We supply machine builders, who put floor robots into their own palletizing and machine-tending cells and drive them from their own cabinets. We need a six-axis industrial robot arm, without cabinet.

1. Volume is 800 a year. The cost aim is 13,000 euros per arm.
2. It carries 50 kg at a reach of 2110 mm, from the first axis to the wrist centre. The wrist bears 182 N m on axes 4 and 5, and 120 N m on axis 6.
3. Speeds of axes 1 to 6 are at least 150, 100, 160, 230, 230 and 330 deg/s. Travel is at least ±180, −80/+120, −160/+70, ±180, ±115 and ±320 degrees.
4. It returns to a taught point within 0.1 mm, approached from the same side.
5. It weighs at most 600 kg and can be lifted by crane.
6. The foot fits a riser 650 mm square; only the cable connections may overhang, at the rear. The riser has four M20 anchors on a 484 mm square and two 12 mm pins at (245, 190) and (−245, −190) from its middle.
7. The tool face follows ISO 9409-1-80-6-M8.
8. Protection is IP54 for the body and IP65 for the wrist, against dust and coolant mist.
9. The cabinet gives 400 V three-phase motor power. Its two cables end in size 16 B heavy connectors, which must not be interchangeable.
10. Builders need a 12-pin 24 V signal line and two 6 mm air lines, brought from the base to the upper arm.
11. With power off, the arm holds its load in any pose. Axes 1 to 3 have mechanical end stops that take a full-speed run at full load.
12. Any motor can be changed on site with hand tools, and its axis zeroed again without measuring equipment. The arm keeps its position data without mains power, and through five minutes of servicing whatever keeps it.

**Design reasoning**

**Holding 50 kg at arm's length**

The wrist rating tells me where the load sits: 182 N m / 490 N = 0.37 m from the wrist centre. With 215 mm from there to the tool face, the load's centre lies about 156 mm beyond the flange.

I set the shoulder 200 mm ahead of axis 1 and 530 mm up, the lower arm at 863 mm, and the wrist centre 1030 mm forward of the elbow axis and 190 mm above it. Stretched out, that reaches 200 + 863 + √(1030² + 190²) = 2110 mm. A lower arm of 860 mm would fall 3 mm short.

The shoulder's worst case is this pose held level. The load acts 2.28 m from J2, so it needs 490 × 2.28 = 1120 N m. I estimate 1750 N m more for the links, which makes about 2870 N m. A 28.4 N m motor through 153 to 1 at 78 % efficiency gives 3390 N m. The next smaller motor, at 14.3 N m, would give 1710 N m, or 2680 N m if geared down to just 100 deg/s, and need a balancer for the rest. A balancer is a second mechanism to buy, mount and service, and it must clear the arm over more than 200 degrees of travel. The cost aim settles it: one larger motor and no balancer.

J3 sees 490 × 1.42 = 700 N m from the load and about 1170 N m in all, against 14.3 × 121 × 0.78 = 1350 N m. That is the tightest of the main axes, so I keep the forearm light.

The lower arm stands on one side only. A fork would need a second bearing and a casting round both ends of the J2 motor. One-sided, the reducer's own bearings carry the arm, and the motor lies on the axis in an open cup in the turret, where four screws release it.

For the wrist I weigh two layouts. Motors at the elbow would drive J5 and J6 through concentric shafts and bevel gears. Motors at the wrist weigh 3.9 kg each and cost J2 about 3.9 × 9.81 × (1.71 + 1.90) = 138 N m, 4 % of what it gives. I take the weight and save the shafts.

I keep J5's motor off its own axis, where it would stand 160 mm out from the cheek. It lies crosswise in the forearm's slanted mouth, 200 mm behind the axis, and drives a 100 to 1 strain wave unit by a toothed belt. J5 gives 3.18 × 100 × 0.78 × 0.97 = 241 N m against 182 for the load and about 12 for the wrist. J4 gives 245 N m through 73/24 and 32.54 to 1. J6 gives 3.18 × 57 × 0.78 = 141 N m against 120.

Three motor sizes serve all six axes. At 172, 119, 186, 255, 254 and 366 deg/s they turn at about 3750, 3030, 3750, 4210, 4230 and 3480 rpm, all inside their limits of 3200 (J2), 4000 (J1, J3) and 5000 (the rest). J4's reducer also carries the forearm. Its tilting load is about 890 N m by my link estimates, half of the 1760 it bears. I'll confirm the reducers' ratings with their supplier.

**A way through for the cables**

J1 turns a full circle, so the harness must run up its axis. That rules out a motor on the axis. The J1 motor stands on the deck 133 mm to one side and drives a 105-tooth wheel with a 28-tooth pinion. The hollow reducer then takes a steel tube of 62 mm bore for a 45 mm trunk of cables. At peak torque the teeth press with 35.75 / 0.028 / cos 20° = 1360 N. The long pinion has its own bearing just above its teeth, so the motor shaft doesn't carry all of that.

J4 works the same way, with a 34 mm bore. Its leads twist over about 0.6 m between two clamps. At J2 and J3 the harness hangs outside the arm in wide bows, clamped on each side of the joint.

J5 leaves no room for a free loop beside the J6 motor. Two flat cables therefore wind like a clock spring between a drum and a spool, with length for 170 degrees either way. Where they move, their centre line never bends under 30 mm, ten times their thickness. Guide, spool and arm form a cassette that slides out downward with every motor in place.

**Castings, and what they ask**

At 800 a year the closed, cored rooms suit sand casting; a pressure die couldn't release them. The base is cast iron. Turret and lower arm are ductile iron, for they carry J2's torque and the blows of its stops. Elbow, forearm and wrist body are A356, since each kilogram at the wrist costs J2 about 19 N m. Drafted walls mostly lean 1.1 to 2 degrees, and most milled faces have 3 mm of stock.

Sheet metal is laser-cut, some of it then bent. The tool flange is turned from 42CrMo4 and the J4 output flange from 7075. The gears are 16MnCr5, hobbed and hardened, with ground bores. Ground flanks would allow less backlash, but the cost aim speaks against the extra operation, so I leave them as hobbed with 0.2 mm in the module 2 meshes.

Each reducer output is centred by a spigot and clocked by one diamond pin. The pin is relieved toward the axis, so it doesn't fight the spigot.

**Stops on an axis that turns fully**

A fixed stop would take its own width out of J1's circle. Instead, a dog on the turret picks up a slider on a rod and carries it to a rubber ring, one degree past either end. J2 and J3 have dogs that meet rubber buffers 48 by 46 mm. At J2's peak torque the buffer sees 8470 / 0.214 = 40 kN, and the lug behind it has a gusset for that.

**Assembly and service**

The J1 reducer goes into the turret from below. The turret is lowered onto the base and bolted from inside the dome, and the cable tube is pushed up through it. Then come the J1 motor, the J2 reducer and motor, and the lower arm. The elbow is built on the bench and bolted on, and the forearm follows with its wrist complete. The harness comes with its plugs on; clamps, tube bushes and entry frame all open to take it. The connector plate comes 180 mm off its box with every lead connected.

Every motor is held by four screws. J5's comes out with its plate after cover and belt, and J6's after the cassette. The arm must be propped before any motor from J2 on is drawn, because the brake leaves with it. A forgotten prop would drop the arm, so a yellow plate at each of these motors says to set the prop first. It is glued to the motor's end, which faces whoever reaches for the screws, and a spare motor gets its own. J5's is on the cheek cover, because taking off the belt already frees that joint. A 5 mm gauge pin through a seat in each of two links sets an axis to zero.

**Check against the brief**

- Cost: not costed; offers for castings, reducers and motors must be set against the 13,000 euros before release. No balancer, hobbed flanks, three motor sizes and sand castings serve it.
- Payload and wrist moments: to be tested. The rated torques suffice at full stretch, but the link weights are estimates and the reducers' bearing ratings still need confirming.
- Reach: met, at 200 + 863 + 1047 = 2110 mm.
- Speeds: met by motor speed, at 172, 119, 186, 255, 254 and 366 deg/s against 150, 100, 160, 230, 230 and 330. Full load isn't shown: at their largest loads J2 would need 2870 × 2.077 / 0.78 = 7.6 kW from its 4.5 kW motor, J3 4.9 kW from 3 kW, and J4 and J5 1.1 kW each from 1 kW. The motors' torque curves must confirm this.
- Travel: met, at ±180, −90/+135, −185/+80, ±200, ±130 and ±360 degrees against ±180, −80/+120, −160/+70, ±180, ±115 and ±320.
- Repeatability: to be tested. J1's mesh alone gives 0.2 / 105 / 34.86 × 2110 = 0.12 mm at full reach when a point is approached from the other side. That is the price of unground flanks.
- Mass: met, at 522 kg against 600. The foot has four M16 threads for eyebolts, of which two alone carry 2 × 500 kg at 45 degrees.
- Riser: met. The foot is 565 mm square, with the anchor holes and pin seats as given.
- Tool face: met, with six M8 and an 8 H7 hole on an 80 mm circle, and a 50 H7 pilot.
- IP54 and IP65: to be tested. The base's dome and the forearm's tube are open and hold only sheathed cables.
- Supply and connectors: met, with 400 V motors and two differently coded size 16 B connectors.
- Signal and air lines: met, with a 12-pin socket and two 6 mm fittings at a panel on the elbow.
- Holding without power: met while J5's belt is whole. J2's brake holds 44 × 153 = 6730 N m against 2870, J3's 2420 against 1170, J4's and J5's about 400 against 194, J6's 228 against 120. J5's brake acts through the belt, so a broken belt lets the wrist drop. At the motor's peak torque the belt pulls 2.5 × 3.18 / 0.0239 = 333 N, so I specify a reinforced one rated for 340 N. That leaves 2 % and nothing for shock, so a wider belt and pulleys must be worked out. The manual must have it checked every six months, replaced every two years or at the first crack or worn tooth, and keep people from under the wrist. The drop stays open until J5's input shaft gets a brake of its own, which the model lacks.
- End stops: missed. A full-speed run on J2 brings about 1000 J by estimate, and the buffers take a run at a third of that speed, a ninth of the energy. After a faster crash, stop and reducer must be inspected. The rubber on all three axes must give way to absorbers with a longer stroke, still to be sized, with their lugs and dogs, for a full-speed run at full load. On J2 and J3 they may cut the travel down to the brief's; J1 has none to spare, so its rod must grow. These absorbers aren't in the model below yet, and they hold up its release.
- Motor change and zeroing: met but for the prop, with four screws and a pair of pin seats to each axis. The prop isn't drawn yet, and must be designed for J2's 2870 N m.
- Position data: to be tested. A battery feeds the encoders, and a 1 F capacitor bridges its change; at 1 mA it loses 0.3 V in five minutes.

design.py (build123d, millimetres) builds the pieces and their assembly, and ends with product, the parts list, where each made piece names the folder of its shop programs. Its other words: bodies: what moves as one, the first standing still; joins: how the copies of a body hold; joints: a tree, each at 0 in the pose drawn; stops: copies that meet at the end of a range; couples: gears, screws, belts and cables; cables: drawn only; order: each copy with the way it comes from, and how far; show: about six seconds of the product at work; stands: false if it is held, hung or bolted down; mounted: what a wall, door or bench holds; yearly: how many are made in a year; spec: the ratings, loads, sizes and flows of such a product; drives: what moves each axis; tools: tool points with their payload. Part 1 of 4:

FILE: design.py
import functools
import math
from collections import namedtuple

from build123d import *


# ---------------------------------------------------------------- axes; the robot reaches toward -x, its left is -y
SHOULDER_AHEAD, SHOULDER_HIGH = 200, 530
ARM_LENGTH, ELBOW_RISE, FOREARM_LENGTH, HAND_LENGTH = 863, 190, 1030, 215
AT_J2 = Pos(-SHOULDER_AHEAD, 0, SHOULDER_HIGH)
AT_J3 = AT_J2 * Pos(0, 0, ARM_LENGTH)
AT_J5 = AT_J3 * Pos(-FOREARM_LENGTH, 0, ELBOW_RISE)
X, Y, Z = Vector(1, 0, 0), Vector(0, 1, 0), Vector(0, 0, 1)

# ---------------------------------------------------------------- shop standards
STOCK, DRAFT, LEAD_IN = 3, 1.5, 0.8  # machining stock, draft in degrees, chamfer at a bore's mouth
PILOT_PLAY, RUN_PLAY = 0.04, 0.1  # off the diameter of a spigot in its H7 seat, and of a journal
BEARING_GRIP = 0.01  # a journal is this much over its bearing's inner ring (k5); the outer ring stands still, and slides into a seat of its own size (H6)
ZERO_PIN = 5  # at an axis's zero, a gauge pin of this size passes through a reamed seat in one link into a seat in the other
EYE = 16  # thread of the eyebolts (DIN 580) and hoist rings by which the robot is lifted
PILOT_DEPTH = 6  # of every reducer output and motor spigot
PITCH = {3: 0.5, 4: 0.7, 5: 0.8, 6: 1, 8: 1.25, 10: 1.5, 12: 1.75, 16: 2}
CLEAR = {3: 3.4, 4: 4.5, 5: 5.5, 6: 6.6, 8: 9, 10: 11, 12: 13.5, 16: 17.5}
HEAD = {3: (5.5, 2.5), 4: (7, 3), 5: (8.5, 4), 6: (10, 5), 8: (13, 6), 10: (16, 8), 12: (18, 10), 16: (24, 14)}  # ISO 4762: head, key
CORD, GROOVE_DEPTH, GROOVE_WIDTH, GROOVE_AT = 2, 1.55, 2.7, 2.8  # O-ring and its groove, from the spigot's end
PLUG_D, PLUG_PITCH, PLUG_LENGTH = 10, 1, 8  # grease plugs, DIN 906
SHEET, BEND_R = 4, 4
GASKET, THICK_GASKET, SQUEEZE = 1.5, 3, 0.2  # flat seals as cut, and the share of that which their screws take up
SEATED = GASKET * (1 - SQUEEZE)
LOW = (Align.CENTER, Align.CENTER, Align.MIN)
HIGH = (Align.CENTER, Align.CENTER, Align.MAX)

# Holes enter a plane against its normal. kind: drill, ream or tap; head: counterbore (d, depth); below: plain depth under the thread; sink: a countersink's diameter.
Holes = namedtuple("Holes", "plane spots d depth kind head pitch below sink", defaults=("drill", None, None, 0, 0))
Seat = namedtuple("Seat", "plane face steps", defaults=((),))  # faced over a diameter, then bored in steps (d, depth)
Flat = namedtuple("Flat", "plane length width corner")  # a milled rectangle
# Rubber-lined saddle clamps, which open, so that the made-up harness is laid in. bore: the bundle
Clamp = namedtuple("Clamp", "bore wide screw pitch foot tapped", defaults=(3, False))
TRUNK_CLAMP, HARNESS_CLAMP, MOTOR_CLAMP = Clamp(45, 25, 6, 66), Clamp(31, 20, 6, 52), Clamp(25, 20, 6, 46)
WRIST_CLAMP, LINING = Clamp(17, 14, 5, 32, 6, True), 2
# J6's two flat cables lie edge to edge. Their clamps have a slot (across, high) for a bore: they stand on edge in the guide, and lie flat on the spool's arm
BAND_THICK, BAND_WIDE = 3, 9
GUIDE_CLAMP, SPOOL_CLAMP = Clamp((BAND_THICK, 2 * BAND_WIDE), 10, 4, 20, 6, True), Clamp((2 * BAND_WIDE, BAND_THICK), 10, 4, 34, 4)
SUNK_HEAD = 2.24  # ISO 10642: the head's diameter over the thread's
# Every dowel stands beside a spigot, so it is a diamond pin: relieved toward the axis, since the two pieces' holes never lie at quite the same radius
Pin = namedtuple("Pin", "d shank head")
PIN_GRIP, DIAMOND = 0.02, (0.38, 0.66)  # the shank is this much over its H7 hole (r6); the head's half diagonals, over the diameter, which leave lands a fifth of it wide
PIN_END = 0.5  # the shank is pressed to its hole's floor, and the head ends this far from the other's, so that a pin cannot wander


def plane(origin, normal, x_dir):
    return Plane(origin=origin, x_dir=x_dir, z_dir=normal)


def flipped(p):
    return plane(p.origin, -p.z_dir, p.x_dir)


def seen_from(at, p, on=Pos()):
    """The plane p of the link at `on`, in the coordinates of the link at `at`."""
    return Plane(at.inverse() * on * p.location)


def side(y):
    """An upright plane at y, with x and z as its axes."""
    return Plane.XZ.offset(-y)


def polar(radius, degrees):
    return radius * math.cos(math.radians(degrees)), radius * math.sin(math.radians(degrees))


def bolt_circle(d, count, first=None):
    return [polar(d / 2, (180 / count if first is None else first) + 360 * k / count) for k in range(count)]


def corners(a, b):
    return [(u * a / 2, v * b / 2) for u, v in ((1, 1), (-1, 1), (-1, -1), (1, -1))]


def both_sides(half):
    """An outline from its half at positive second coordinates."""
    return [*half, *[(p[0], -p[1], *p[2:]) for p in half[::-1] if p[1]]]


def tap_drill(h):
    return round(h.d - (h.pitch or PITCH[h.d]) + 0.01, 1)


def drilled_depth(h):
    return h.depth + (h.below or 3 * (h.pitch or PITCH[h.d])) if h.kind == "tap" else h.depth


# ---------------------------------------------------------------- features, used inside BuildPart
def outline(points, on=Plane.XY):
    """A sketch through corners (u, v) or (u, v, radius)."""
    turning = sum(a[0] * b[1] - b[0] * a[1] for a, b in zip(points, [*points[1:], points[0]]))
    with BuildSketch(on) as sketch:
        Polygon(*[p[:2] for p in points[:: 1 if turning > 0 else -1]], align=None)
        for u, v, *radius in points:
            if radius and radius[0]:
                fillet(sketch.vertices().sort_by_distance((u, v, 0))[0], radius[0])
    return sketch.sketch


def rounded_box(length, width, corner, on=Plane.XY, at=(0, 0)):
    with BuildSketch(on) as sketch:
        with Locations(at):
            RectangleRounded(length, width, corner)
    return sketch.sketch


def two_rounds(r1, r2, apart, on=Plane.XY):
    """Two circles on the sketch's x axis, and their common tangents."""
    lean = math.degrees(math.acos((r1 - r2) / apart))
    (u1, v1), (u2, v2) = polar(r1, lean), polar(r2, lean)
    with BuildSketch(on) as sketch:
        with BuildLine():
            ThreePointArc((u1, v1), (-r1, 0), (u1, -v1))
            Line((u1, -v1), (apart + u2, -v2))
            ThreePointArc((apart + u2, -v2), (apart + r2, 0), (apart + u2, v2))
            Line((apart + u2, v2), (u1, v1))
        make_face()
    return sketch.sketch


def turned(points, on=Plane.XY, mode=Mode.ADD):
    """Revolves a half section (radius, height) about the plane's normal."""
    revolve(outline(points, plane(on.origin, -on.y_dir, on.x_dir)), Axis(on.origin, on.z_dir), mode=mode)


def across(points, y0, y1, mode=Mode.ADD):
    """Extrudes an outline (x, z) from y0 to y1."""
    extrude(outline(points, side(y0)), y1 - y0, dir=Y, mode=mode)


def point_height(d):
    return d / 2 / math.tan(math.radians(59))


def drill(*groups):
    for h in groups:
        bore, deep = (tap_drill(h) if h.kind == "tap" else h.d), drilled_depth(h)
        mouth = [(h.head[0] / 2, 0), (h.head[0] / 2, -h.head[1]), (h.d / 2, -h.head[1])] if h.head else [(h.d / 2, 0)]
        if h.sink:
            mouth = [(h.sink / 2 + 1, 0), (h.d / 2, (h.d - h.sink) / 2)]
        thread = [(h.d / 2, -h.depth), (bore / 2, -h.depth)] if h.kind == "tap" else []
        with BuildPart(mode=Mode.PRIVATE) as tool:
            turned([(0, 1), (mouth[0][0], 1), *mouth[1:], *thread, (bore / 2, -deep), (0, -deep - point_height(bore))])
        add([tool.part.moved(h.plane.location * Pos(*spot)) for spot in h.spots], mode=Mode.SUBTRACT)


def machine(*cuts):
    for cut in cuts:
        if isinstance(cut, Flat):
            extrude(rounded_box(cut.length, cut.width, cut.corner, cut.plane), STOCK + 1, mode=Mode.SUBTRACT)
            continue
        top = STOCK + 1
        points, level = [(0, top), (cut.face / 2, top), (cut.face / 2, 0)], 0
        for d, depth in cut.steps:
            points += [(d / 2 + LEAD_IN, -level), (d / 2, -level - LEAD_IN), (d / 2, -depth)]
            level = depth
        turned([*points, (0, -level)], cut.plane, Mode.SUBTRACT)


def ring_groove(r, z):
    """The corners of an O-ring's groove in a spigot of radius r, going up."""
    return [(r, z - GROOVE_WIDTH / 2), (r - GROOVE_DEPTH, z - GROOVE_WIDTH / 2), (r - GROOVE_DEPTH, z + GROOVE_WIDTH / 2), (r, z + GROOVE_WIDTH / 2)]


def port(on, spots, below):
    return Holes(on, spots, PLUG_D, PLUG_LENGTH + 2, "tap", pitch=PLUG_PITCH, below=below)


def zero_seat(on, depth):
    return Holes(on, [(0, 0)], ZERO_PIN, depth, "ream")


def clamp_spots(c):
    return [(-c.pitch / 2, 0), (c.pitch / 2, 0)]


def clamp_high(c):
    """From a clamp's seat to the middle of its bundle."""
    return c.bore / 2 + LINING


def clamp_holes(on, c):
    return Holes(on, clamp_spots(c), c.screw, 12, "tap")


def clamp_pad(on, c, depth, taper=-2 * DRAFT):
    extrude(rounded_box(c.pitch + 22, c.wide + 6, 6, on), -depth, taper=taper)


# ---------------------------------------------------------------- bought drives
Key = namedtuple("Key", "width height length in_shaft in_hub chamfer")  # DIN 6885 A
Motor = namedtuple("Motor", "frame flange length cap cap_length corner spigot pcd screw shaft shaft_length collar key end_screw sockets torque grams")
Plug = namedtuple("Plug", "d thread height reach")
POWER_PLUG, SIGNAL_PLUG = Plug(28, 22, 34, 36), Plug(23, 17, 32, 32)
SMALL_POWER_PLUG, SMALL_PLUG = Plug(16, 12, 22, 14), Plug(11, 8, 13, 13)  # M12 for power and brake, M8 for the encoder: neither fits the other's socket
# sockets: plug, distance from the axis, distance from the flange face
LARGE = Motor(180, 18, 235, 84, 40, 40, 114.3, 200, 12, 35, 79, 10, Key(10, 8, 50, 5, 3.3, 0.5), 8, ((POWER_PLUG, 90, 182), (SIGNAL_PLUG, 42, 256)), 28.4, 27000)
MEDIUM = Motor(130, 12, 208, 82, 40, 24, 110, 145, 8, 22, 58, 8, Key(6, 6, 32, 3.5, 2.8, 0.3), 6, ((POWER_PLUG, 65, 166), (SIGNAL_PLUG, 41, 229)), 14.3, 13500)
SMALL = Motor(80, 8, 160, 0, 0, 11, 70, 90, 6, 19, 37, 7, Key(6, 6, 20, 3.5, 2.8, 0.3), 6, ((SMALL_POWER_PLUG, 40, 68), (SMALL_PLUG, 40, 88)), 3.18, 3900)
SOCKET_HEIGHT = 8

Reducer = namedtuple("Reducer", "od flange body back front carrier out pcd count screw out_pcd out_count out_screw web dowel hole ratio grams")
RV1 = Reducer(318, 25, 262, 28, 62, 226, 76, 294, 12, 12, 176, 9, 16, 26, 10, 82, 34.86, 42000)
RV2 = Reducer(300, 25, 256, 12, 86, 214, 100, 279, 16, 12, 168, 12, 16, 26, 10, 54, 153, 40000)
RV3 = Reducer(222, 22, 186, 16, 74, 150, 88, 205, 12, 10, 116, 9, 12, 24, 10, 38, 121, 18000)
RV4 = Reducer(222, 16, 186, 20, 42, 150, 52, 205, 12, 8, 112, 9, 10, 14, 6, 52, 32.54, 14600)
RV5 = Reducer(156, 12, 130, 16, 32, 100, 42, 143, 12, 6, 76, 8, 8, 14, 6, 32, 100, 5200)
RV6 = Reducer(124, 12, 100, 38, 12, 80, 19, 113, 12, 5, 66, 6, 6, 12, 5, 32, 57, 3400)
FACE_SEALED = (RV2, RV3, RV6)  # grease passes through the middle of these outputs, inside an O-ring in their face

# The centre gear of a hollow reducer, with its cable tube. Depths run from the case's seat toward the motor
Centre = namedtuple("Centre", "tube tube_bore tube_flange tube_pcd tube_screw flange pcd screw wheel_at web bearing bearing_at seal lip")
CENTRE1 = Centre(70, 62, 104, 88, 6, 132, 114, 6, 52, 10, (80, 100, 10), 82, (70, 90, 10), 108)
CENTRE4 = Centre(40, 34, 66, 54, 5, 86, 72, 5, 38, 8, (50, 65, 7), 74, (40, 62, 7), 88)
SEAL_GAP, TUBE_FLANGE, TUBE_PROUD = 3, 8, 4
TUBE_ROOM = 1  # round a tube in the link that it is screwed to: the reducer alone centres it

Gear = namedtuple("Gear", "module teeth face length")
WHEEL1, PINION1 = Gear(2, 105, 28, 28), Gear(2, 28, 30, 91)
WHEEL4, PINION4 = Gear(2, 73, 20, 20), Gear(2, 24, 24, 38)
GEAR6 = Gear(1.5, 29, 16, 32)
BACKLASH = 0.05  # of the module, off each gear's teeth: a mesh of module 2 has 0.2, and takes 0.27 of runout, quench distortion and centre error without running tight
SHAFT_SHORT, WASHER_D, WASHER_ROOM = 2, 26, 30
# J1's long pinion runs in a bearing of its own, just above its teeth, which leaves the motor's shaft a third of the tooth force. Its shoulder lies this far from the shaft's collar
PINION_BEARING, PINION_SHOULDER = (45, 68, 12), 58
INPUT_END = {RV2: 120, RV3: 104}  # length from the motor's face to the input gear's end
INPUT_COLLAR = {RV5: 17, RV6: 48}  # depth of the shoulder on the input shaft


def centres(a, b):
    return a.module * (a.teeth + b.teeth) / 2


# Seats of reducers (normal toward the output) and motors (normal along the motor, x toward its sockets), each on the link that carries it
J1_MOTOR_ANGLE, J1_MOTOR_Z = -58, 378
J1_OUTWARD = Vector(*polar(1, J1_MOTOR_ANGLE))
BELT_CENTRES = 200
R1 = plane((0, 0, 228), -Z, J1_OUTWARD)
M1 = plane(J1_OUTWARD * centres(WHEEL1, PINION1) + Z * J1_MOTOR_Z, Z, J1_OUTWARD)
R2 = plane(AT_J2.position + Y * 114, Y, X)
M2 = plane(AT_J2.position + Y * 70, -Y, -Z)
R3 = plane(Y * 100, Y, X)
M3 = plane(Y * 52, -Y, -X)
R4 = plane((-226, 0, ELBOW_RISE), -X, -Y)
M4 = plane((-145, -centres(WHEEL4, PINION4), ELBOW_RISE), X, Y)
R5 = plane(Y * 104, -Y, X)
M5 = plane((BELT_CENTRES, 102, 0), -Y, X)
R6 = plane(X * -180, -X, Z)
M6 = plane((-77, -centres(GEAR6, GEAR6), 0), X, Y)
# The output faces, on the links that they move
OUT1 = R1.offset(RV1.out)
OUT2 = seen_from(AT_J2, R2.offset(RV2.out))
OUT3 = seen_from(AT_J2, R3.offset(RV3.out), AT_J3)
OUT4 = seen_from(AT_J5, R4.offset(RV4.out), AT_J3)
OUT5 = R5.offset(RV5.out)
OUT6 = R6.offset(RV6.out)


def case_spots(rv):
    return bolt_circle(rv.pcd, rv.count)


def output_spots(rv):
    return bolt_circle(rv.out_pcd, rv.out_count, 15 if rv is RV6 else None)


def dowel_angle(rv):
    return -15 if rv is RV6 else 0


def dowel_spot(rv):
    return [polar(rv.out_pcd / 2, dowel_angle(rv))]


def captive_pin(pressed, mate):
    return Pin(pressed.d, pressed.depth, mate.depth - PIN_END)


def case_holes(on, rv, depth):
    return Holes(on, case_spots(rv), rv.screw, depth, "tap")


def output_holes(out, rv):
    return Holes(out.offset(rv.web), output_spots(rv), CLEAR[rv.out_screw], rv.web + 1)


def dowel_hole(out, rv):
    return Holes(flipped(out), [(u, -v) for u, v in dowel_spot(rv)], rv.dowel, rv.dowel + 2, "ream")


def output_pin(rv):
    """Pressed into the reducer's output, or into the link where the reducer's back is closed to an anvil."""
    link = dowel_hole(Plane.XY, rv)
    output = link._replace(depth=rv.dowel)
    return captive_pin(link, output) if rv in INPUT_COLLAR else captive_pin(output, link)


def output_seat(out, rv, face, *more):
    return Seat(flipped(out).offset(PILOT_DEPTH), face, [(rv.carrier, PILOT_DEPTH), *more])


def motor_holes(on, motor, depth):
    return Holes(on, bolt_circle(motor.pcd, 4), motor.screw, depth, "tap")


def centre_seat(on, c, face):
    """Bearing seat, seal seat and lip for a centre gear and its tube."""
    wide = c.bearing[2]
    return Seat(on.offset(wide - c.bearing_at), face, [(c.bearing[1], wide), (c.seal[1], wide + SEAL_GAP + c.seal[2]), (c.tube + 4, c.lip - c.bearing_at + wide + 1)])


# ---------------------------------------------------------------- base
FOOT, FOOT_CORNER, FOOT_HIGH, PAD_HIGH = 565, 50, 30, 35
RELIEF_WIDE, RELIEF_HIGH = 320, 4
ANCHOR_PITCH, ANCHOR_D, EYE_PITCH = 484, 22, 430
FOOT_PIN, FOOT_PINS = 12, [(245, 190), (-245, -190)]  # H7 seats for two pins in the floor plate, one round and one flatted, which put the robot back in its place
DOME_R, DOME_TOP_R, DOME_HIGH, DOME_WALL = 250, 170, 161, 15
BLOCK_WIDE, BLOCK_OUT, BLOCK_HIGH = 216, 278, 144
TUNNEL_HALF, BOX_HALF, BOX_TOP, BOX_BOTTOM, BOX_X = 124, 150, 200, 6, 284
BOX_DEEP, BOX_SLOPE, BOX_WALL, BOX_FLANGE = 82, 10, 11, 8
BOX_MIDDLE, BOX_HIGH = (BOX_TOP + BOX_BOTTOM) / 2, BOX_TOP - BOX_BOTTOM
BOX_OPENING, RECESS = (216, 110), (13, 10, 9)  # the tunnel's mouth; the cones under the eyebolts' threads
MARK_R, MARK_Z = 192, 156
BOX_FACE = plane((BOX_X, 0, BOX_MIDDLE), X, Y)
BOX_SPOTS = [(u, v) for u in (-100, 0, 100) for v in (-68, 68)]
MARK_FACE = plane((-MARK_R, 0, MARK_Z), Z, Y)
MARK_SPOTS = [(-10, 0), (10, 0)]
ZERO1, ZERO1_TOP = polar(186, 45), 160  # J1's pin seat, on the base
BASE_CLAMP = plane((130, 0, 92), -Z, Y)  # holds the whole harness where J1 begins to twist it
# J1's old grease leaves downward through the reducer's output, between two of its screws, and along the base's roof to a plug in the step
DRAIN_D, DRAIN_RING, DRAIN_ANGLE, DRAIN_Z, STEP_Y = 8, 10, 40, 141, -160
DRAIN_AT = OUT1.from_local_coords((*polar(RV1.out_pcd / 2, DRAIN_ANGLE), 0))
# J1's stop stands on the tunnel. The turret's dog pushes a slider along a rod until it meets a buffer ring, one degree past either end of the range
STOP_SEAT, STOP_SIZE, STOP_SPOTS = plane((240, 0, BOX_TOP - STOCK), Z, X), (52, 236, 60), corners(28, 209)
BASE_CUTS = dict(
    foot=Flat(plane((0, 0, 0), -Z, X), FOOT + 4, FOOT + 4, 5),
    screws=Seat(OUT1.offset(RV1.web), RV1.out_pcd + 32, [(CENTRE1.tube + TUBE_ROOM, RV1.web + 1)]),
    carrier=output_seat(OUT1, RV1, RV1.carrier + 24),
    box=Flat(BOX_FACE, 2 * BOX_HALF + 30, BOX_TOP + 30, 5),
    stop=Flat(STOP_SEAT, STOP_SIZE[0] + 8, 2 * BOX_HALF + 30, 9.5),
    **{f"anchor{k}": Seat(plane((*spot, PAD_HIGH - 2), Z, X), 40) for k, spot in enumerate(corners(ANCHOR_PITCH, ANCHOR_PITCH))})
BASE_HOLES = dict(
    eyes=Holes(Plane.XY.offset(PAD_HIGH), corners(EYE_PITCH, EYE_PITCH), EYE, PAD_HIGH, "tap", below=1),  # the folded robot hangs from these on four slings
    anchors=Holes(flipped(Plane.XY), corners(ANCHOR_PITCH, ANCHOR_PITCH), ANCHOR_D, PAD_HIGH),  # for M20 anchors
    pins=Holes(flipped(Plane.XY), FOOT_PINS, FOOT_PIN, 20, "ream"), stop=Holes(STOP_SEAT, STOP_SPOTS, 12, 23, "tap"),
    carrier=output_holes(OUT1, RV1), dowel=dowel_hole(OUT1, RV1),
    tube=Holes(OUT1.offset(RV1.web), bolt_circle(CENTRE1.tube_pcd, 4), CENTRE1.tube_screw, 14, "tap"),
    earth=Holes(OUT1.offset(RV1.web), [(0, 64)], 5, 9, "tap"),
    box=Holes(BOX_FACE, BOX_SPOTS, 6, 13, "tap"), clamp=clamp_holes(BASE_CLAMP, TRUNK_CLAMP), zero=zero_seat(plane((*ZERO1, ZERO1_TOP), Z, X), 12),
    drain=Holes(plane(DRAIN_AT, Z, X), [(0, 0)], DRAIN_D, DRAIN_AT.Z - DRAIN_Z + 2, head=(DRAIN_RING + 2 * CORD, GROOVE_DEPTH)),
    grease=port(plane((DRAIN_AT.X, STEP_Y - 1, DRAIN_Z), -Y, X), [(0, 0)], DRAIN_AT.Y - STEP_Y - PLUG_LENGTH + 2),
    mark=Holes(MARK_FACE, MARK_SPOTS, 5, 10, "tap"))


@functools.cache
def base_casting():
    under, roof = Plane.XY.offset(-STOCK), OUT1.origin.Z - RV1.web - STOCK
    with BuildPart() as base:
        extrude(rounded_box(FOOT, FOOT, FOOT_CORNER, under), PAD_HIGH + STOCK, taper=DRAFT)
        chamfer(base.edges().group_by(Axis.Z)[-1], 3)
        for turn in range(0, 360, 90):  # the foot is lower between the corner pads
            extrude(outline(both_sides([(100, 0), (100, 70), (300, 211)]), Plane.XY.rotated((0, 0, turn)).offset(FOOT_HIGH)), 6, taper=-20, mode=Mode.SUBTRACT)
        with BuildSketch(Plane.XZ):
            with BuildLine():
                Polyline((DOME_TOP_R, DOME_HIGH), (0, DOME_HIGH), (0, FOOT_HIGH - 2), (DOME_R + 1, FOOT_HIGH - 2))
                RadiusArc((DOME_R + 1, FOOT_HIGH - 2), (DOME_TOP_R, DOME_HIGH), -240)
            make_face()
        revolve(axis=Axis.Z)
        extrude(rounded_box(BLOCK_WIDE, 160, 6, Plane.XY.offset(20), (0, BLOCK_OUT - 80)), BLOCK_HIGH - 20, taper=DRAFT)
        extrude(rounded_box(40, 44, 5, Plane.XY.offset(100), (4 - MARK_R, 0)), MARK_Z - 100, taper=3)  # pad of the zero mark
        extrude(outline([(-30, -206), (30, -206), (30, STEP_Y), (-30, STEP_Y)], Plane.XY.offset(132)), 40, taper=-10, mode=Mode.SUBTRACT)  # step on the left
        extrude(rounded_box(24, 12, 3, Plane.XY.offset(DRAIN_Z), (DRAIN_AT.X, STEP_Y + 5)).moved(Pos(0, 0, -10)), 20, taper=1.1)  # pad of the drain plug
        with Locations((*ZERO1, ZERO1_TOP)):
            Cone(12, 10, 26, align=HIGH)
        with BuildPart():  # cable tunnel, flaring to the connector box
            extrude(outline(both_sides([(110, TUNNEL_HALF + 2), (232, TUNNEL_HALF + 2), (258, BOX_HALF + 2), (BOX_X + 20, BOX_HALF + 2)]), under), BOX_TOP + STOCK, taper=1.1)
            across([(110, -STOCK), (BOX_X + STOCK, -STOCK), (BOX_X + STOCK, BOX_TOP), (254, BOX_TOP), (230, 182), (150, 146), (110, 146)], -200, 200, Mode.INTERSECT)
        extrude(rounded_box(STOP_SIZE[0] + 4, STOP_SIZE[1] + 4, 4, STOP_SEAT.offset(STOCK)), -40, taper=-DRAFT)  # pad of J1's stop
        for size in ((RELIEF_WIDE, 2 * FOOT), (2 * FOOT, RELIEF_WIDE)):  # it stands on its corners
            extrude(rounded_box(*size, 1, under), RELIEF_HIGH + STOCK, mode=Mode.SUBTRACT)
        # rooms, open to the floor
        turned([(0, -STOCK), (DOME_R - DOME_WALL - 3, -STOCK), (DOME_R - DOME_WALL - 4, 40, 60), (205, 96, 100), (180, roof, 12), (0, roof)], mode=Mode.SUBTRACT)
        extrude(rounded_box(BLOCK_WIDE - 32, 110, 10, under, (0, BLOCK_OUT - 71)), roof - 4, mode=Mode.SUBTRACT)
        across([(150, BOX_MIDDLE - BOX_OPENING[1] / 2), (BOX_X + STOCK, BOX_MIDDLE - BOX_OPENING[1] / 2), (BOX_X + STOCK, BOX_MIDDLE + BOX_OPENING[1] / 2), (215, BOX_MIDDLE + BOX_OPENING[1] / 2, 20), (150, roof - 4)],
               -BOX_OPENING[0] / 2, BOX_OPENING[0] / 2, Mode.SUBTRACT)
        clamp_pad(BASE_CLAMP, TRUNK_CLAMP, roof - BASE_CLAMP.origin.Z + 2)
        with Locations(under):
            with Locations(*BASE_HOLES["eyes"].spots):
                Cone(*RECESS, align=LOW, mode=Mode.SUBTRACT)
    return base.part


def make_base():
    with BuildPart() as base:
        add(base_casting())
        machine(*BASE_CUTS.values())
        drill(*BASE_HOLES.values())
    return base.part


# ---------------------------------------------------------------- turret
SKIRT_R, SKIRT_Z, SKIRT_TOP, RIM_R, RIM_Z, DECK_Z, BOSS_R, BOSS_Z = 175, 164, 253, 200, 285, 303, 172, 332
LOBE_R, LOBE_AT, LOBE_ANGLE = 150, 94, -42
RING_R, CUP_R, CUP_WALL, CUP_SLANT, CUP_RIM_Y, CUP_FLARE = 185, 180, 13, 17, 0, 18
RIB_Y, RIB_THICK = 70, 20
GEAR_ROOM1, GEAR_ROOF1 = 120, 318
# J4, J5 and J6 end where the controller ends them; J1, J2 and J3 have buffers of polyurethane, 95 Shore A. These hold the drive's peak torque (J2's is 23 MPa), or the arm with its
# brake released, at about a third of their height, and no screw head stands in their stroke. They take a run at a third of full speed; after a faster crash, stop and reducer are inspected
J2_RANGE, J3_RANGE = (-90, 135), (-185, 80)
BUFFER_LONG, BUFFER_WIDE, BUFFER_HIGH, BUFFER_PITCH, BUFFER_SOLE, BUFFER_SCREW, LUG_DEEP = 48, 46, 22, 24, 6, 6, 28
DOG1_HALF, DOG1_R, DOG1_Z = 15, 212, 238
LIMIT_ANGLES, LIMIT_Z = [15 * k - 67.5 for k in range(10)], 240  # threads round the skirt's back, for the customer's dogs that shorten J1's swing
DOG2_HALF, DOG3_HALF, DOG3_ANGLE = 29, 18, 46
DOG2_Y, BUFFER2_Y, BUFFER3_Y, BUFFER2_R = 117, 131, 146, 214
ZERO2_R, ZERO3_R = 187, 141  # radii of the pin seats of J2 and J3
TAB_FACE = plane((-SKIRT_R - 5, 0, 214), -X, Y)
TAB_SPOTS = [(-9, 0), (9, 0)]
BRACKET_SPOTS = [(-18, 0), (18, 0)]
TURRET_CLAMP, RIB_CLAMP = plane((20, 116, BOSS_Z + 16), Z, X), plane((20, RIB_Y - 4, 470), -Y, X)  # for the arm's harness, and for the leads of J1 and J2
HOIST_BOSS = plane((56, RIB_Y - 8, 556), -Y, X)
DECK_BOSSES = Holes(Plane.XY.offset(BOSS_Z + 6), [(-24, -146), (-4, -160)], 6, 8, "tap")  # for the customer's hoses
HARNESS_WINDOW = (20, 378, 58)  # x, z, diameter


def buffer_seat(centre, y, radius, angle, half, way):
    """The seat of a buffer that a dog of that half width meets one degree past `angle`, measured forward from upright."""
    a = math.radians(angle + way)
    radial, onward = Vector(-math.sin(a), 0, math.cos(a)), Vector(-math.cos(a), 0, -math.sin(a)) * way
    return plane(centre + Y * y + radial * radius + onward * (half + BUFFER_HIGH), -onward, radial)


BUFFER_SPOTS = [(-BUFFER_PITCH / 2, 0), (BUFFER_PITCH / 2, 0)]
J2_BUFFERS = [buffer_seat(AT_J2.position, BUFFER2_Y, BUFFER2_R, end, DOG2_HALF, way) for end, way in zip(J2_RANGE, (-1, 1))]
J3_BUFFERS = [buffer_seat(Z * ARM_LENGTH, BUFFER3_Y, 153, end + DOG3_ANGLE, DOG3_HALF, way) for end, way in zip(J3_RANGE, (-1, 1))]
POST_FACE = plane(J1_OUTWARD * 214 + M1.y_dir * 52 + Z * 356, J1_OUTWARD, M1.y_dir)
PINION_SEAT = MEDIUM.collar + PINION_SHOULDER  # depth of the pinion's bearing under the motor's pad
TURRET_CUTS = dict(
    skirt=Seat(plane(Z * SKIRT_Z, -Z, X), 2 * SKIRT_R + 4),
    j1=Seat(R1, RV1.od + 4, [(RV1.body, RV1.back + 1)]),
    centre=centre_seat(R1, CENTRE1, 126),
    pad1=Flat(M1, 141, 141, 9.5),
    motor1=Seat(M1, MEDIUM.spigot + 4, [(MEDIUM.spigot, PILOT_DEPTH + 1), (PINION_BEARING[1] + 2, PINION_SEAT - PINION_BEARING[2] - 2), (PINION_BEARING[1], PINION_SEAT + 2)]),
    j2=Seat(R2, 2 * RING_R + 2, [(RV2.body, RV2.back + 1)]),
    motor2=Seat(M2, 272, [(LARGE.spigot, R2.origin.Y - M2.origin.Y - RV2.back)]))
TURRET_HOLES = dict(
    j1=case_holes(R1, RV1, 23), motor1=motor_holes(M1, MEDIUM, 16), j2=case_holes(R2, RV2, 23), motor2=motor_holes(M2, LARGE, 20),
    grease1=port(Plane.XY.offset(BOSS_Z), [polar(92, -112), polar(92, 8)], 8),
    grease2=port(M2, [(-108, 0), (108, 0)], 24),
    tab=Holes(TAB_FACE, TAB_SPOTS, 5, 9, "tap"),
    clamp=clamp_holes(TURRET_CLAMP, HARNESS_CLAMP), rib_clamp=clamp_holes(RIB_CLAMP, MOTOR_CLAMP), deck=DECK_BOSSES,
    hoist=Holes(HOIST_BOSS, [(0, 0)], EYE, 32, "tap", below=1),
    zero1=zero_seat(plane((*ZERO1, ZERO1_TOP + 12), -Z, X), 22), zero2=zero_seat(plane(AT_J2.position + Vector(0, 77, ZERO2_R), -Y, X), 38),
    post=Holes(POST_FACE, [(0, -14), (0, 14)], 8, 14, "tap"),  # they end short of the J1 motor's thread behind them
    **{f"limit{k}": Holes(plane((*polar(SKIRT_R + 1, a), LIMIT_Z), (*polar(1, a), 0), Z), [(0, 0)], 10, 15, "tap") for k, a in enumerate(LIMIT_ANGLES)},
    **{f"buffer{k}": Holes(seat, BUFFER_SPOTS, BUFFER_SCREW, 17, "tap") for k, seat in enumerate(J2_BUFFERS)})


def buffer_lug(seat, y0, y1):
    """The block behind a buffer. With its gusset it bears the drive's peak torque."""
    extrude(rounded_box(BUFFER_LONG, y1 - y0, 5, seat, (0, ((y0 + y1) / 2 - seat.origin.Y) * seat.y_dir.Y)), -LUG_DEEP)


def cup_section(radius, y, flare):
    """The cup opens downward, onto the deck."""
    with BuildSketch(side(y)) as sketch:
        with Locations((-SHOULDER_AHEAD, SHOULDER_HIGH - flare)):
            Circle(radius + flare)
    return sketch.sketch


@functools.cache
def turret_casting():
    x2, z2 = -SHOULDER_AHEAD, SHOULDER_HIGH
    ring, floor_y = plane(AT_J2.position, Y, -Z), M2.origin.Y
    lobe = Plane.XY.rotated((0, 0, LOBE_ANGLE))
    with BuildPart() as turret:
        # ring and cup of J2, the pedestal under them and the rib behind
        loft([cup_section(CUP_R, floor_y + 6, 0), cup_section(CUP_R, -100, CUP_FLARE)], ruled=True)
        turned([(0, floor_y + 2), (CUP_R - 3, floor_y + 2), (RING_R, floor_y + 14), (RING_R, R2.origin.Y + STOCK), (0, R2.origin.Y + STOCK)], ring)
        across([(x2 - 100, z2 - 138), (-232, 300, 40), (-168, 258), (-66, 290), (-66, BOSS_Z + 4), (x2 + 116, z2 - 118)], -62, R2.origin.Y - 4)
        loft([cup_section(CUP_R - CUP_WALL, floor_y + 4, 0), cup_section(CUP_R - CUP_WALL, -101, CUP_FLARE)], ruled=True, mode=Mode.SUBTRACT)
        turned([(0, floor_y - STOCK), (121, floor_y - STOCK), (124, floor_y + 5), (0, floor_y + 5)], ring)
        with Locations(M2.offset(-6)):  # lobes under the motor's corners
            with Locations(*bolt_circle(LARGE.pcd + 32, 4)):
                Cone(19, 18, 6 + STOCK, align=LOW)
        split(bisect_by=plane((x2, CUP_RIM_Y, z2), Vector(0, *polar(1, -CUP_SLANT)), X))
        across([(x2 + 104, z2 + 144), (186, 448, 60), (186, DECK_Z - 4), (x2 + 120, DECK_Z - 4), (x2 + 150, z2)], RIB_Y + 4, RIB_Y + RIB_THICK)
        with Locations(HOIST_BOSS):
            Cylinder(22, 28, align=HIGH)
        extrude(outline([(-14, 0), (-10, -64, 6), (10, -64, 6), (14, 0)], HOIST_BOSS.offset(-2)), -12)  # rib under the hoist's boss
        extrude(rounded_box(26, 34, 4, Plane.XY.offset(z2 + CUP_R - 6), (x2, 94)), 20)  # lug of J2's pin seat
        for seat in J2_BUFFERS:
            buffer_lug(seat, RIB_Y + RIB_THICK - 6, BUFFER2_Y + BUFFER_WIDE / 2 + 1)
            gusset = [seat.from_local_coords((out, 0, -back)) for out, back in ((18, 1), (18, LUG_DEEP - 1), (-100, 84), (-74, 50), (-50, 1))]
            across([(p.X, p.Z) for p in gusset], 68, R2.origin.Y - 2)
        # skirt, deck and the J1 motor's pad
        turned([(0, SKIRT_Z - STOCK), (SKIRT_R - 1, SKIRT_Z - STOCK), (SKIRT_R + 1, SKIRT_TOP, 20), (RIM_R - 3, RIM_Z + 1), (BOSS_R + 1, DECK_Z - 2), (BOSS_R - 1, BOSS_Z, 6),
                (62, BOSS_Z), (58, R1.origin.Z + CENTRE1.lip), (0, R1.origin.Z + CENTRE1.lip)])
        with BuildPart() as deck:
            extrude(two_rounds(RIM_R, LOBE_R, LOBE_AT, lobe.offset(DECK_Z)), RIM_Z - DECK_Z, taper=DRAFT)
            fillet(deck.edges().filter_by(Plane.XY), 5)
        extrude(rounded_box(138, 138, 14, M1.offset(DECK_Z - 2 - J1_MOTOR_Z)), J1_MOTOR_Z + STOCK - DECK_Z + 2, taper=2)
        with Locations(M1.offset(DECK_Z - 2 - J1_MOTOR_Z)):  # round ribs at the pad's corners
            with Locations(*[polar(84, a) for a in (45, -45, -135)]):
                Cone(15, 13, 54, align=LOW)
        with Locations(DECK_BOSSES.plane):
            with Locations(*DECK_BOSSES.spots):
                Cone(10, 9, 10, align=HIGH)
        extrude(rounded_box(22, 56, 8, plane((*ZERO1, ZERO1_TOP + 12), Z, X), (0, -17)), 18)  # lug of J1's pin seat
        with BuildSketch(Plane.XY.offset(DECK_Z - 2)):  # post for the customer's cable clamp, one with the motor's pad up to its top
            with Locations(Location(POST_FACE.origin - J1_OUTWARD * 9 - Z * POST_FACE.origin.Z, (0, 0, J1_MOTOR_ANGLE))):
                RectangleRounded(21, 56, 5)
        extrude(amount=J1_MOTOR_Z + STOCK - DECK_Z + 2, taper=DRAFT)
        extrude(rounded_box(38, 44, 4, TAB_FACE), -12)
        across([(5 - SKIRT_R, DOG1_Z), (-DOG1_R, DOG1_Z, 3), (-DOG1_R, DECK_Z - 6), (5 - SKIRT_R, DECK_Z - 6)], -DOG1_HALF, DOG1_HALF)  # stop dog of J1
        extrude(rounded_box(HARNESS_CLAMP.pitch + 22, 46, 6, TURRET_CLAMP, (0, -10)), -20)  # pad of the harness's clamp
        clamp_pad(RIB_CLAMP, MOTOR_CLAMP, 10)
        # grease room of J1, the pedestal's pockets and the harness's way through the rib
        boss_z = R1.origin.Z + CENTRE1.bearing_at - CENTRE1.bearing[2] - STOCK
        turned([(0, SKIRT_Z - STOCK), (RV1.od / 2 + 3, SKIRT_Z - STOCK), (RV1.od / 2 + 3, R1.origin.Z - STOCK), (GEAR_ROOM1, R1.origin.Z - STOCK), (GEAR_ROOM1, 266), (152, 266, 8), (152, GEAR_ROOF1, 8),
                (61, GEAR_ROOF1, 4), (61, boss_z), (0, boss_z)], mode=Mode.SUBTRACT)
        neck, floor = PINION_BEARING[1] / 2 - STOCK, -MEDIUM.collar - PINION1.length - 8
        turned([(0, -PINION_SEAT + 8), (44, -PINION_SEAT + 8), (43, -PINION_SEAT, 2), (0, -PINION_SEAT)], M1)  # boss of the pinion's bearing
        turned([(0, STOCK), (neck, STOCK), (neck, -PINION_SEAT), (36, -PINION_SEAT), (36, floor, 5), (0, floor)], M1, Mode.SUBTRACT)
        for pocket in ([(-232, 326, 3), (-218, 309, 20), (-176, 282, 6), (-167, 286, 4), (-167, 326, 6)], [(-134, BOSS_Z + 1, 2), (-82, BOSS_Z + 1, 6), (-82, 372, 6)]):
            across(pocket, -46, R2.origin.Y - 3, Mode.SUBTRACT)
        with Locations(plane((HARNESS_WINDOW[0], RIB_Y, HARNESS_WINDOW[1]), Y, X)):
            Cylinder(HARNESS_WINDOW[2] / 2, 2 * RIB_THICK + 2, mode=Mode.SUBTRACT)
    return turret.part


def make_turret():
    with BuildPart() as turret:
        add(turret_casting())
        machine(*TURRET_CUTS.values())
        drill(*TURRET_HOLES.values())
    return turret.part


# ---------------------------------------------------------------- lower arm, about J2
HUB_Y, HUB_RIM_Y, ARM_INNER_Y, BLEND_R, BARREL_R, HEAD_R, HEAD_SKIRT_Y = 116, 150, 200, 268, 162, 128, 154
ARM_WIDTHS = [(162, 60, 150), (130, 190, 200), (106, 262, 300), (103, 700, 300)]  # half width, height, blend
ARM_OUTER = [(274, -200), (274, -50, 60), (324, 110, 80), (304, 392), (292, 700), (284, 1000)]  # y, height, blend
ARM_WALL, ARM_EDGE = 10, 10
ARM_WINDOWS, ARM_WINDOW = (310, 610), (56, 140)  # the core's way out
POCKET_R, COVER_D = (132, 98), (296, 228)  # at J2 and J3
COVER_CIRCLES = [bolt_circle(d - 14, 6) for d in COVER_D]
COVER_FACES = [plane((0, 270, 0), Y, X), plane((0, 280, ARM_LENGTH), Y, X)]
ARM_CLAMPS = [plane((0, 325, 172), Y, -X), plane((0, 296, 716), Y, -X)]
DOG3_Y = BUFFER3_Y + BUFFER_WIDE / 2 + 1  # the elbow's dog covers its buffers
ZERO3 = polar(ZERO3_R, 90 + DOG3_ANGLE)  # x, z from J3
DOG2_TIP = side(BUFFER2_Y - BUFFER_WIDE / 2)  # the arm's dog reaches over the turret's ring, and covers J2's buffers
EYE_PAD = plane((0, 226, ARM_LENGTH + HEAD_R + 5), Z, X)  # seats the collar of an M12 eyebolt (DIN 580, shank 20.5), which lifts the arm alone
ARM_CUTS = dict(
    rim=Seat(plane(Y * HUB_Y, -Y, X), 2 * RING_R + 2),
    j2=output_seat(OUT2, RV2, RV2.carrier + 30), j3=output_seat(OUT3, RV3, RV3.carrier + 30),
    screws2=Seat(OUT2.offset(RV2.web), RV2.out_pcd + 32), screws3=Seat(OUT3.offset(RV3.web), RV3.out_pcd + 26),
    eye=Flat(EYE_PAD, 60, 60, 5),
    cover2=Seat(COVER_FACES[0], COVER_D[0] + 2), cover3=Seat(COVER_FACES[1], COVER_D[1] + 2))
ARM_HOLES = dict(
    j2=output_holes(OUT2, RV2), j3=output_holes(OUT3, RV3), dowel2=dowel_hole(OUT2, RV2), dowel3=dowel_hole(OUT3, RV3),
    grease2=port(OUT2.offset(RV2.web), [(0, 0)], RV2.web - 9), grease3=port(OUT3.offset(RV3.web), [(0, 0)], RV3.web - 9),
    earth=Holes(ARM_CLAMPS[0], [(-54, 0)], 5, 9, "tap"),
    hoist=Holes(EYE_PAD, [(0, 0)], 12, 24, "tap", below=3),
    zero2=zero_seat(plane((0, DOG2_Y, ZERO2_R), -Y, X), 12), zero3=zero_seat(plane((ZERO3[0], ARM_INNER_Y + 4, ARM_LENGTH + ZERO3[1]), Y, X), 34),
    **{f"cover{k}": Holes(face, COVER_CIRCLES[k], 5, 11, "tap") for k, face in enumerate(COVER_FACES)},
    **{f"clamp{k}": clamp_holes(face, HARNESS_CLAMP) for k, face in enumerate(ARM_CLAMPS)},
    **{f"buffer{k}": Holes(seat, BUFFER_SPOTS, BUFFER_SCREW, 17, "tap") for k, seat in enumerate(J3_BUFFERS)})


def arm_outline(y):
    """The arm seen from the side, with the draft that it has at y."""
    less = (y - HUB_RIM_Y) * math.tan(math.radians(DRAFT))
    right = [(BARREL_R, -BARREL_R, BARREL_R - less - 1), *ARM_WIDTHS, (HEAD_R, ARM_LENGTH - 30, 120), (HEAD_R, ARM_LENGTH + HEAD_R, HEAD_R - less - 1)]
    right = [(w - less, z + less * ((k == 0) - (k == len(right) - 1)), r) for k, (w, z, r) in enumerate(right)]
    return outline([*right, *[(-w, z, r) for w, z, r in right[::-1]]], side(y))


def outer_face(less=0):
    """All that lies inside the arm's outer face, or that much further in."""
    return outline([(0, -200), *[(y - less, *rest) for y, *rest in ARM_OUTER], (0, 1000)], Plane.YZ)


@functools.cache
def arm_casting():
    hub, head = plane((0, 0, 0), Y, -Z), plane(Z * ARM_LENGTH, Y, Z)
    with BuildPart() as arm:
        loft([arm_outline(HUB_RIM_Y - 20), arm_outline(330)], ruled=True)
        extrude(outer_face(), 200, both=True, mode=Mode.INTERSECT)
        fillet([e for e in arm.edges() if e.bounding_box().min.Y > 260 and (e.bounding_box().min.X > 0 or e.bounding_box().max.X < 0 or e.length < 5)], ARM_EDGE)
        turned([(0, 100), (1100, 100), (1100, ARM_INNER_Y), (BLEND_R, ARM_INNER_Y, 30), (BARREL_R - 20, HUB_RIM_Y - 12), (0, HUB_RIM_Y - 12)], hub, Mode.SUBTRACT)
        fillet([e for e in arm.edges() if e.bounding_box().max.Y < ARM_INNER_Y + 0.1 and (e.bounding_box().min.X > 0 or e.bounding_box().max.X < 0 or e.length < 5)], ARM_EDGE)
        turned([(0, HUB_Y - STOCK), (RING_R - 1, HUB_Y - STOCK), (RING_R, HUB_RIM_Y, 4), (BARREL_R - 4, 186), (0, 186)], hub)
        turned([(0, HEAD_SKIRT_Y), (HEAD_R - 7, HEAD_SKIRT_Y, 3), (HEAD_R - 7, ARM_INNER_Y + 4), (0, ARM_INNER_Y + 4)], head)
        extrude(rounded_box(2 * DOG2_HALF, 60, 4, side(DOG2_Y), (0, BUFFER2_R - 5)), ARM_INNER_Y - DOG2_Y, dir=Y)  # stop dog of J2, its tip and its blend into the arm
        extrude(rounded_box(2 * DOG2_HALF, 42, 4, DOG2_TIP, (0, BUFFER2_R + 4)), 20, dir=Y)
        loft([rounded_box(2 * DOG2_HALF + 2 * more, 60 + 2 * more, 4 + more, side(y), (0, BUFFER2_R - 5)) for y, more in ((158, 1), (182, 8), (ARM_INNER_Y + 2, 26))], ruled=True)
        extrude(rounded_box(40, 24, 4, side(ARM_INNER_Y + 4), (0, EYE_PAD.origin.Z + STOCK - 12)), 42, dir=Y, taper=1.1)
        extrude(rounded_box(42, 22, 8, plane(ARM_HOLES["zero3"].plane.origin, Y, (ZERO3[0], 0, ZERO3[1])), (-10, 0)), DOG3_Y - ARM_INNER_Y)  # lug of J3's pin seat
        for seat in J3_BUFFERS:
            buffer_lug(seat, 122, ARM_INNER_Y + 9)
            gusset = plane(seat.origin - Y * seat.origin.Y, Y.cross(-seat.z_dir), Y)
            extrude(outline([(130, LUG_DEEP - 2), (ARM_INNER_Y + 9, LUG_DEEP - 2), (ARM_INNER_Y + 9, 2 * LUG_DEEP)], gusset), BUFFER_LONG / 2 - 6, both=True)
        # the hollow, the rooms of the reducers and the pockets of their screws
        with BuildPart(mode=Mode.SUBTRACT):
            across(both_ways([(146, 60, 6), (116, 190), (93, 262), (89, 716, 10)]), ARM_INNER_Y + ARM_WALL, 330)
            extrude(outer_face(ARM_WALL), 200, both=True, mode=Mode.INTERSECT)
            turned([(0, 200), (BARREL_R - 4, 200), (BARREL_R - 4, 340), (0, 340)], hub, Mode.SUBTRACT)
        for face in ARM_CLAMPS:
            clamp_pad(face, HARNESS_CLAMP, 22)
        extrude(rounded_box(24, 24, 10, ARM_CLAMPS[0], ARM_HOLES["earth"].spots[0]), -20, taper=-2 * DRAFT)
        for z in ARM_WINDOWS:
            extrude(rounded_box(*ARM_WINDOW, ARM_WINDOW[0] / 2 - 1, side(260), (0, z)), 80, dir=Y, mode=Mode.SUBTRACT)
        floor2, floor3 = (out.origin.Y - PILOT_DEPTH - STOCK for out in (OUT2, OUT3))
        turned([(0, 100), (RV2.od / 2 + 8, 100), (RV2.od / 2 + 8, 156, 8), (RV2.body / 2 + 8, 178, 8), (RV2.body / 2 + 8, floor2, 4), (0, floor2)], hub, Mode.SUBTRACT)
        turned([(0, 140), (RV3.body / 2 + 8, 140), (RV3.body / 2 + 6, floor3, 4), (0, floor3)], head, Mode.SUBTRACT)
        for on, out, rv, cover, r, d in zip((hub, head), (OUT2, OUT3), (RV2, RV3), COVER_FACES, POCKET_R, COVER_D):
            floor, seat = out.origin.Y + rv.web + STOCK, cover.origin.Y + STOCK
            turned([(0, floor), (r, floor, 6), (r + 1, seat), (d / 2 + 2, seat), (d / 2 + 5, 340), (0, 340)], on, Mode.SUBTRACT)
    return arm.part


def both_ways(right):
    """An outline from its half at positive x."""
    return [*right, *[(-p[0], *p[1:]) for p in right[::-1]]]


def make_lower_arm():
    with BuildPart() as arm:
        add(arm_casting())
        machine(*ARM_CUTS.values())
        drill(*ARM_HOLES.values())
    return arm.part


# ---------------------------------------------------------------- elbow housing, about J3
BARREL3_R, BARREL3_Y, BARREL4_R, BARREL4_X = 121, 150, 122, -280
BRIDGE_Y, BRIDGE_THICK = 64, 42
GEAR_ROOM4, ZERO4_R = 78, 119
BRIDGE_EDGE = [(86, 78), (-140, 276)]  # x, z
PANEL_FACE = plane((-246, -126, 172), -Y, -Z)

# The harness comes aboard at the hose plate, which lies in line with J3's dog and far outside the buffers, so that it never meets them or the arm.
# From there it runs over the bridge to a clamp on its back edge. A bracket holds the wrist's leads in line with the J4 tube.
TOP_PAD, TOP_SPOTS = plane((-252, 84, 303), Z, X), [(0, -18), (0, 18)]
BRIDGE_CLAMP = plane((-8, 80, 166), (BRIDGE_EDGE[1][1] - BRIDGE_EDGE[0][1], 0, BRIDGE_EDGE[0][0] - BRIDGE_EDGE[1][0]), Y)
BRACKET_FOOT, BRACKET_HOLES = 20, [(-12, 0), (12, 0)]  # from the leg's outer face to the foot's screws
ELBOW_BRACKET = plane((-62, BRIDGE_Y - 6, ELBOW_RISE + clamp_high(WRIST_CLAMP) + SHEET - BRACKET_FOOT), -Y, X)
ELBOW_CUTS = dict(
    j3=Seat(R3, RV3.od + 3, [(RV3.body, RV3.back + 1)]),
    pad3=Flat(M3, 137, 137, 9.5), motor3=Seat(M3, MEDIUM.spigot + 4, [(MEDIUM.spigot, R3.origin.Y - M3.origin.Y - RV3.back)]),
    j4=Seat(R4, RV4.od + 3, [(RV4.body, RV4.back + 1)]),
    centre=centre_seat(R4, CENTRE4, 84),
    pad4=Flat(M4, 95, 95, 9.5), motor4=Seat(M4, SMALL.spigot + 4, [(SMALL.spigot, 20)]))
ELBOW_HOLES = dict(
    j3=case_holes(R3, RV3, 21), motor3=motor_holes(M3, MEDIUM, 16), j4=case_holes(R4, RV4, 17), motor4=motor_holes(M4, SMALL, 14)._replace(below=1.6),
    grease4=port(plane((-186, 0, ELBOW_RISE + BARREL4_R), Z, X), [(0, 0)], 12),
    user=Holes(plane((-208, -38, ELBOW_RISE + BARREL4_R), Z, X), [(-12, 0), (12, 0)], 6, 8, "tap"),  # for the customer's valves
    drain3=port(plane((0, 70, -BARREL3_R), -Z, X), [(0, 0)], BARREL3_R - MEDIUM.spigot / 2 - 9),
    panel=Holes(PANEL_FACE, BRACKET_SPOTS, 6, 12, "tap"), top=Holes(TOP_PAD, TOP_SPOTS, 6, 11, "tap"),
    bracket=Holes(ELBOW_BRACKET, BRACKET_HOLES, 6, 12, "tap"), clamp=clamp_holes(BRIDGE_CLAMP, HARNESS_CLAMP),
    zero3=zero_seat(plane((ZERO3[0], DOG3_Y, ZERO3[1]), Y, X), 12), zero4=zero_seat(plane((BARREL4_X, 0, ELBOW_RISE + ZERO4_R), -X, Y), 12))


@functools.cache
def elbow_casting():
    j3, j4 = plane((0, 0, 0), Y, Z), plane(Z * ELBOW_RISE, X, -Z)
    rear, seat4 = M4.origin.X - 5, R4.origin.X - STOCK
    with BuildPart() as elbow:
        turned([(0, BRIDGE_Y - 4), (108, BRIDGE_Y - 4, 4), (112, 78, 4), (BARREL3_R, 86, 6), (BARREL3_R, BARREL3_Y, 2), (0, BARREL3_Y)], j3)
        extrude(rounded_box(134, 134, 14, M3.offset(STOCK)), -20)
        turned([(0, BARREL4_X), (119, BARREL4_X, 1), (120, -249), (BARREL4_R, -246), (BARREL4_R, -212), (119, -208), (117, -172, 16), (84, rear, 10), (44, rear), (40, R4.origin.X + CENTRE4.lip), (0, R4.origin.X + CENTRE4.lip)], j4)
        with BuildPart() as bridge:
            across([(-240, 120, 20), (-84, -80), (0, -60), BRIDGE_EDGE[0], (*BRIDGE_EDGE[1], 30), (-240, 276, 10)], BRIDGE_Y, BRIDGE_Y + BRIDGE_THICK)
            fillet(bridge.faces().sort_by(Axis.Y)[-1].edges(), 6)
        extrude(rounded_box(92, 92, 10, M4.offset(STOCK)), -STOCK - 22)
        turned([(0, -10), (44.5, -10), (44.5, -66, 10), (0, -66)], M4)
        extrude(rounded_box(40, 18, 8, ELBOW_BRACKET), -10)
        clamp_pad(BRIDGE_CLAMP, HARNESS_CLAMP, 20, taper=0)
        extrude(rounded_box(58, 22, 4, PANEL_FACE), -24)
        extrude(rounded_box(28, 54, 4, TOP_PAD), -72)
        extrude(rounded_box(34, 26, 12, ELBOW_HOLES["grease4"].plane), -12)
        extrude(rounded_box(46, 22, 6, ELBOW_HOLES["user"].plane), -18)
        extrude(rounded_box(30, 34, 8, ELBOW_HOLES["drain3"].plane, (0, -8)), -20)
        extrude(rounded_box(24, 18, 4, ELBOW_HOLES["zero4"].plane), -22)  # lug of J4's pin seat
        dog = plane((0, BRIDGE_Y + BRIDGE_THICK - 2, 0), Y, (ZERO3[0], 0, ZERO3[1]))  # stop dog of J3, with its pin seat; its tip reaches over the arm's head
        extrude(rounded_box(64, 2 * DOG3_HALF, 4, dog, (146, 0)), BARREL3_Y - 2 - dog.origin.Y)
        extrude(rounded_box(52, 2 * DOG3_HALF, 4, dog, (152, 0)), DOG3_Y - dog.origin.Y)
        # grease rooms
        turned([(0, 40), (40, 40), (40, R3.origin.Y + STOCK), (RV3.od / 2 + 2.5, R3.origin.Y + STOCK), (RV3.od / 2 + 2.5, 160), (0, 160)], j3, Mode.SUBTRACT)
        boss_x = R4.origin.X + CENTRE4.bearing_at - CENTRE4.bearing[2] - STOCK
        turned([(0, -300), (RV4.od / 2 + 2.5, -300), (RV4.od / 2 + 2, seat4), (GEAR_ROOM4, seat4), (GEAR_ROOM4, -199), (104, -199, 6), (104, -180, 6), (84, boss_x - 3, 6), (60, boss_x - 3), (54, boss_x), (0, boss_x)], j4, Mode.SUBTRACT)
        turned([(0, -16), (37, -16), (37, -54, 4), (0, -54)], M4, Mode.SUBTRACT)
    return elbow.part


def make_elbow_housing():
    with BuildPart() as elbow:
        add(elbow_casting())
        machine(*ELBOW_CUTS.values())
        drill(*ELBOW_HOLES.values())
    return elbow.part


# ---------------------------------------------------------------- forearm, about the wrist centre
ROOT_X, ROOT_R, ROOT_THICK, ROOT_SEAT, ROOT_PCD = 726, 108, 28, 21, 197
ROOT_GROOVE, ROOT_WASHER = (89.5, 4), (8.4, 16, 1.6)  # the groove that faces the screws' seats: radius, width; their hardened washers
ROOT_DOWEL, ROOT_DOWEL_R = 8, 85
ROOT_PILOT, ROOT_PLAY = 140, 0.12  # H8 on f7
TUBE = [(89, 678, 10), (85.5, 605, 300), (75, 420, 600)]  # radius, x, blend
TUBE_R, TUBE_WALL = 75, 13
MOUTH = [(106, 89), (200, 32), (309, -75)]  # x, y of the slanted cut
CHEEK_R, CHEEK_TAIL_R, CHEEK_LONG, CHEEK_Y, CHEEK_RIM = 91, 70, 212, 129, 11
COVER_DEEP, COVER_WALL, COVER_ROUND = 32, 4, 8
ROOT_FACE = plane(X * ROOT_X, X, Y)
CHEEK_FACE = plane(Y * CHEEK_Y, Y, X)
PLATE_FACE = flipped(M5)
GUIDE_FACE = plane((139, 58, 0), -Y, Z)
PLATE_SPOTS = [(u, v) for u in (-32, 10) for v in (-51, 51)]
WELL = (SMALL.frame + 12, SMALL.frame + 3, 10)  # length, width, corner: the J5 motor and its sockets pass through, and the motor plate's O-ring lies round it
BLOCK_X, BLOCK_SPOTS = -64, [(0, -15), (0, 15)]
BELT_ROOM = [(108, 31, 12), (131, 31, 4), (138, 62, 6), (138, 100)]  # x, z of its front wall: the cheek is solid ahead of it, where the mouth leaves least
MARK5_WAY = Vector(-polar(1, 40)[0], 0, polar(1, 40)[1])  # toward the two plates that show J5's zero
CHEEK_MARK = plane(MARK5_WAY * (CHEEK_R - 0.5) + Y * 112, MARK5_WAY, -Y)
FOREARM_CLAMP, CLAMP_SCREWS_Z = plane((340, 0, -55), Z, Y), -TUBE_R - 3  # holds the wrist's leads where J4's twist ends; screwed from below
ZERO5 = plane((0, 94, -CHEEK_R - 14), -Z, X)
COVER_SPOTS = both_sides([*[polar(CHEEK_R - CHEEK_RIM / 2, a) for a in (150, 90)], (CHEEK_LONG / 2, (CHEEK_R + CHEEK_TAIL_R - CHEEK_RIM) / 2 + 0.4),
                          *[(CHEEK_LONG + polar(CHEEK_TAIL_R - CHEEK_RIM / 2, a)[0], polar(CHEEK_TAIL_R - CHEEK_RIM / 2, a)[1]) for a in (90, 35)]])
FOREARM_CUTS = dict(
    root=Seat(ROOT_FACE, 2 * ZERO4_R + 18, [(ROOT_PILOT, PILOT_DEPTH)]),
    j5=Seat(R5, 2 * CHEEK_R + 1, [(RV5.body, CHEEK_Y - R5.origin.Y + 1)]),
    guide=Flat(GUIDE_FACE, 72, 36, 9.5),
    rim=Flat(plane((118, CHEEK_Y, 0), Y, X), 432, 200, 5),
    block=Flat(plane(PLATE_FACE.origin - X * 66, Y, X), 36, 54, 9.5),
    plate=Flat(plane(PLATE_FACE.origin - X * 18, Y, X), 84, 116, 9.5), plate_end=Seat(plane((CHEEK_LONG, PLATE_FACE.origin.Y, 0), Y, X), 116))
FOREARM_HOLES = dict(
    root=Holes(ROOT_FACE, bolt_circle(ROOT_PCD, 12), CLEAR[8], ROOT_SEAT + 1), dowel=Holes(ROOT_FACE, [(ROOT_DOWEL_R, 0)], ROOT_DOWEL, ROOT_DOWEL + 2, "ream"),
    zero4=zero_seat(ROOT_FACE.shift_origin((ROOT_X, 0, ZERO4_R)), 20), zero5=zero_seat(ZERO5, 14),
    clamp=Holes(plane((FOREARM_CLAMP.origin.X, 0, CLAMP_SCREWS_Z), -Z, Y), clamp_spots(WRIST_CLAMP), CLEAR[WRIST_CLAMP.screw], 25, head=(11, 1.5)),  # spot-faced
    j5=Holes(R5, case_spots(RV5), RV5.screw, 15, "tap", below=5),
    guide=Holes(GUIDE_FACE, BRACKET_SPOTS, 5, 14, "tap"),
    cover=Holes(CHEEK_FACE, COVER_SPOTS, 4, 11, "tap"),
    plate=Holes(PLATE_FACE, PLATE_SPOTS, 6, 14, "tap"),
    block=Holes(PLATE_FACE, [(BLOCK_X + u, v) for u, v in BLOCK_SPOTS], 5, 12, "tap"),
    pad=Holes(plane((335, -TUBE_R - 3, 0), -Y, X), [(0, -16), (0, 16)], 6, 8, "tap"),
    top=Holes(plane((310, 0, TUBE_R + 3), Z, X), [(0, -12), (0, 12)], 6, 8, "tap"))
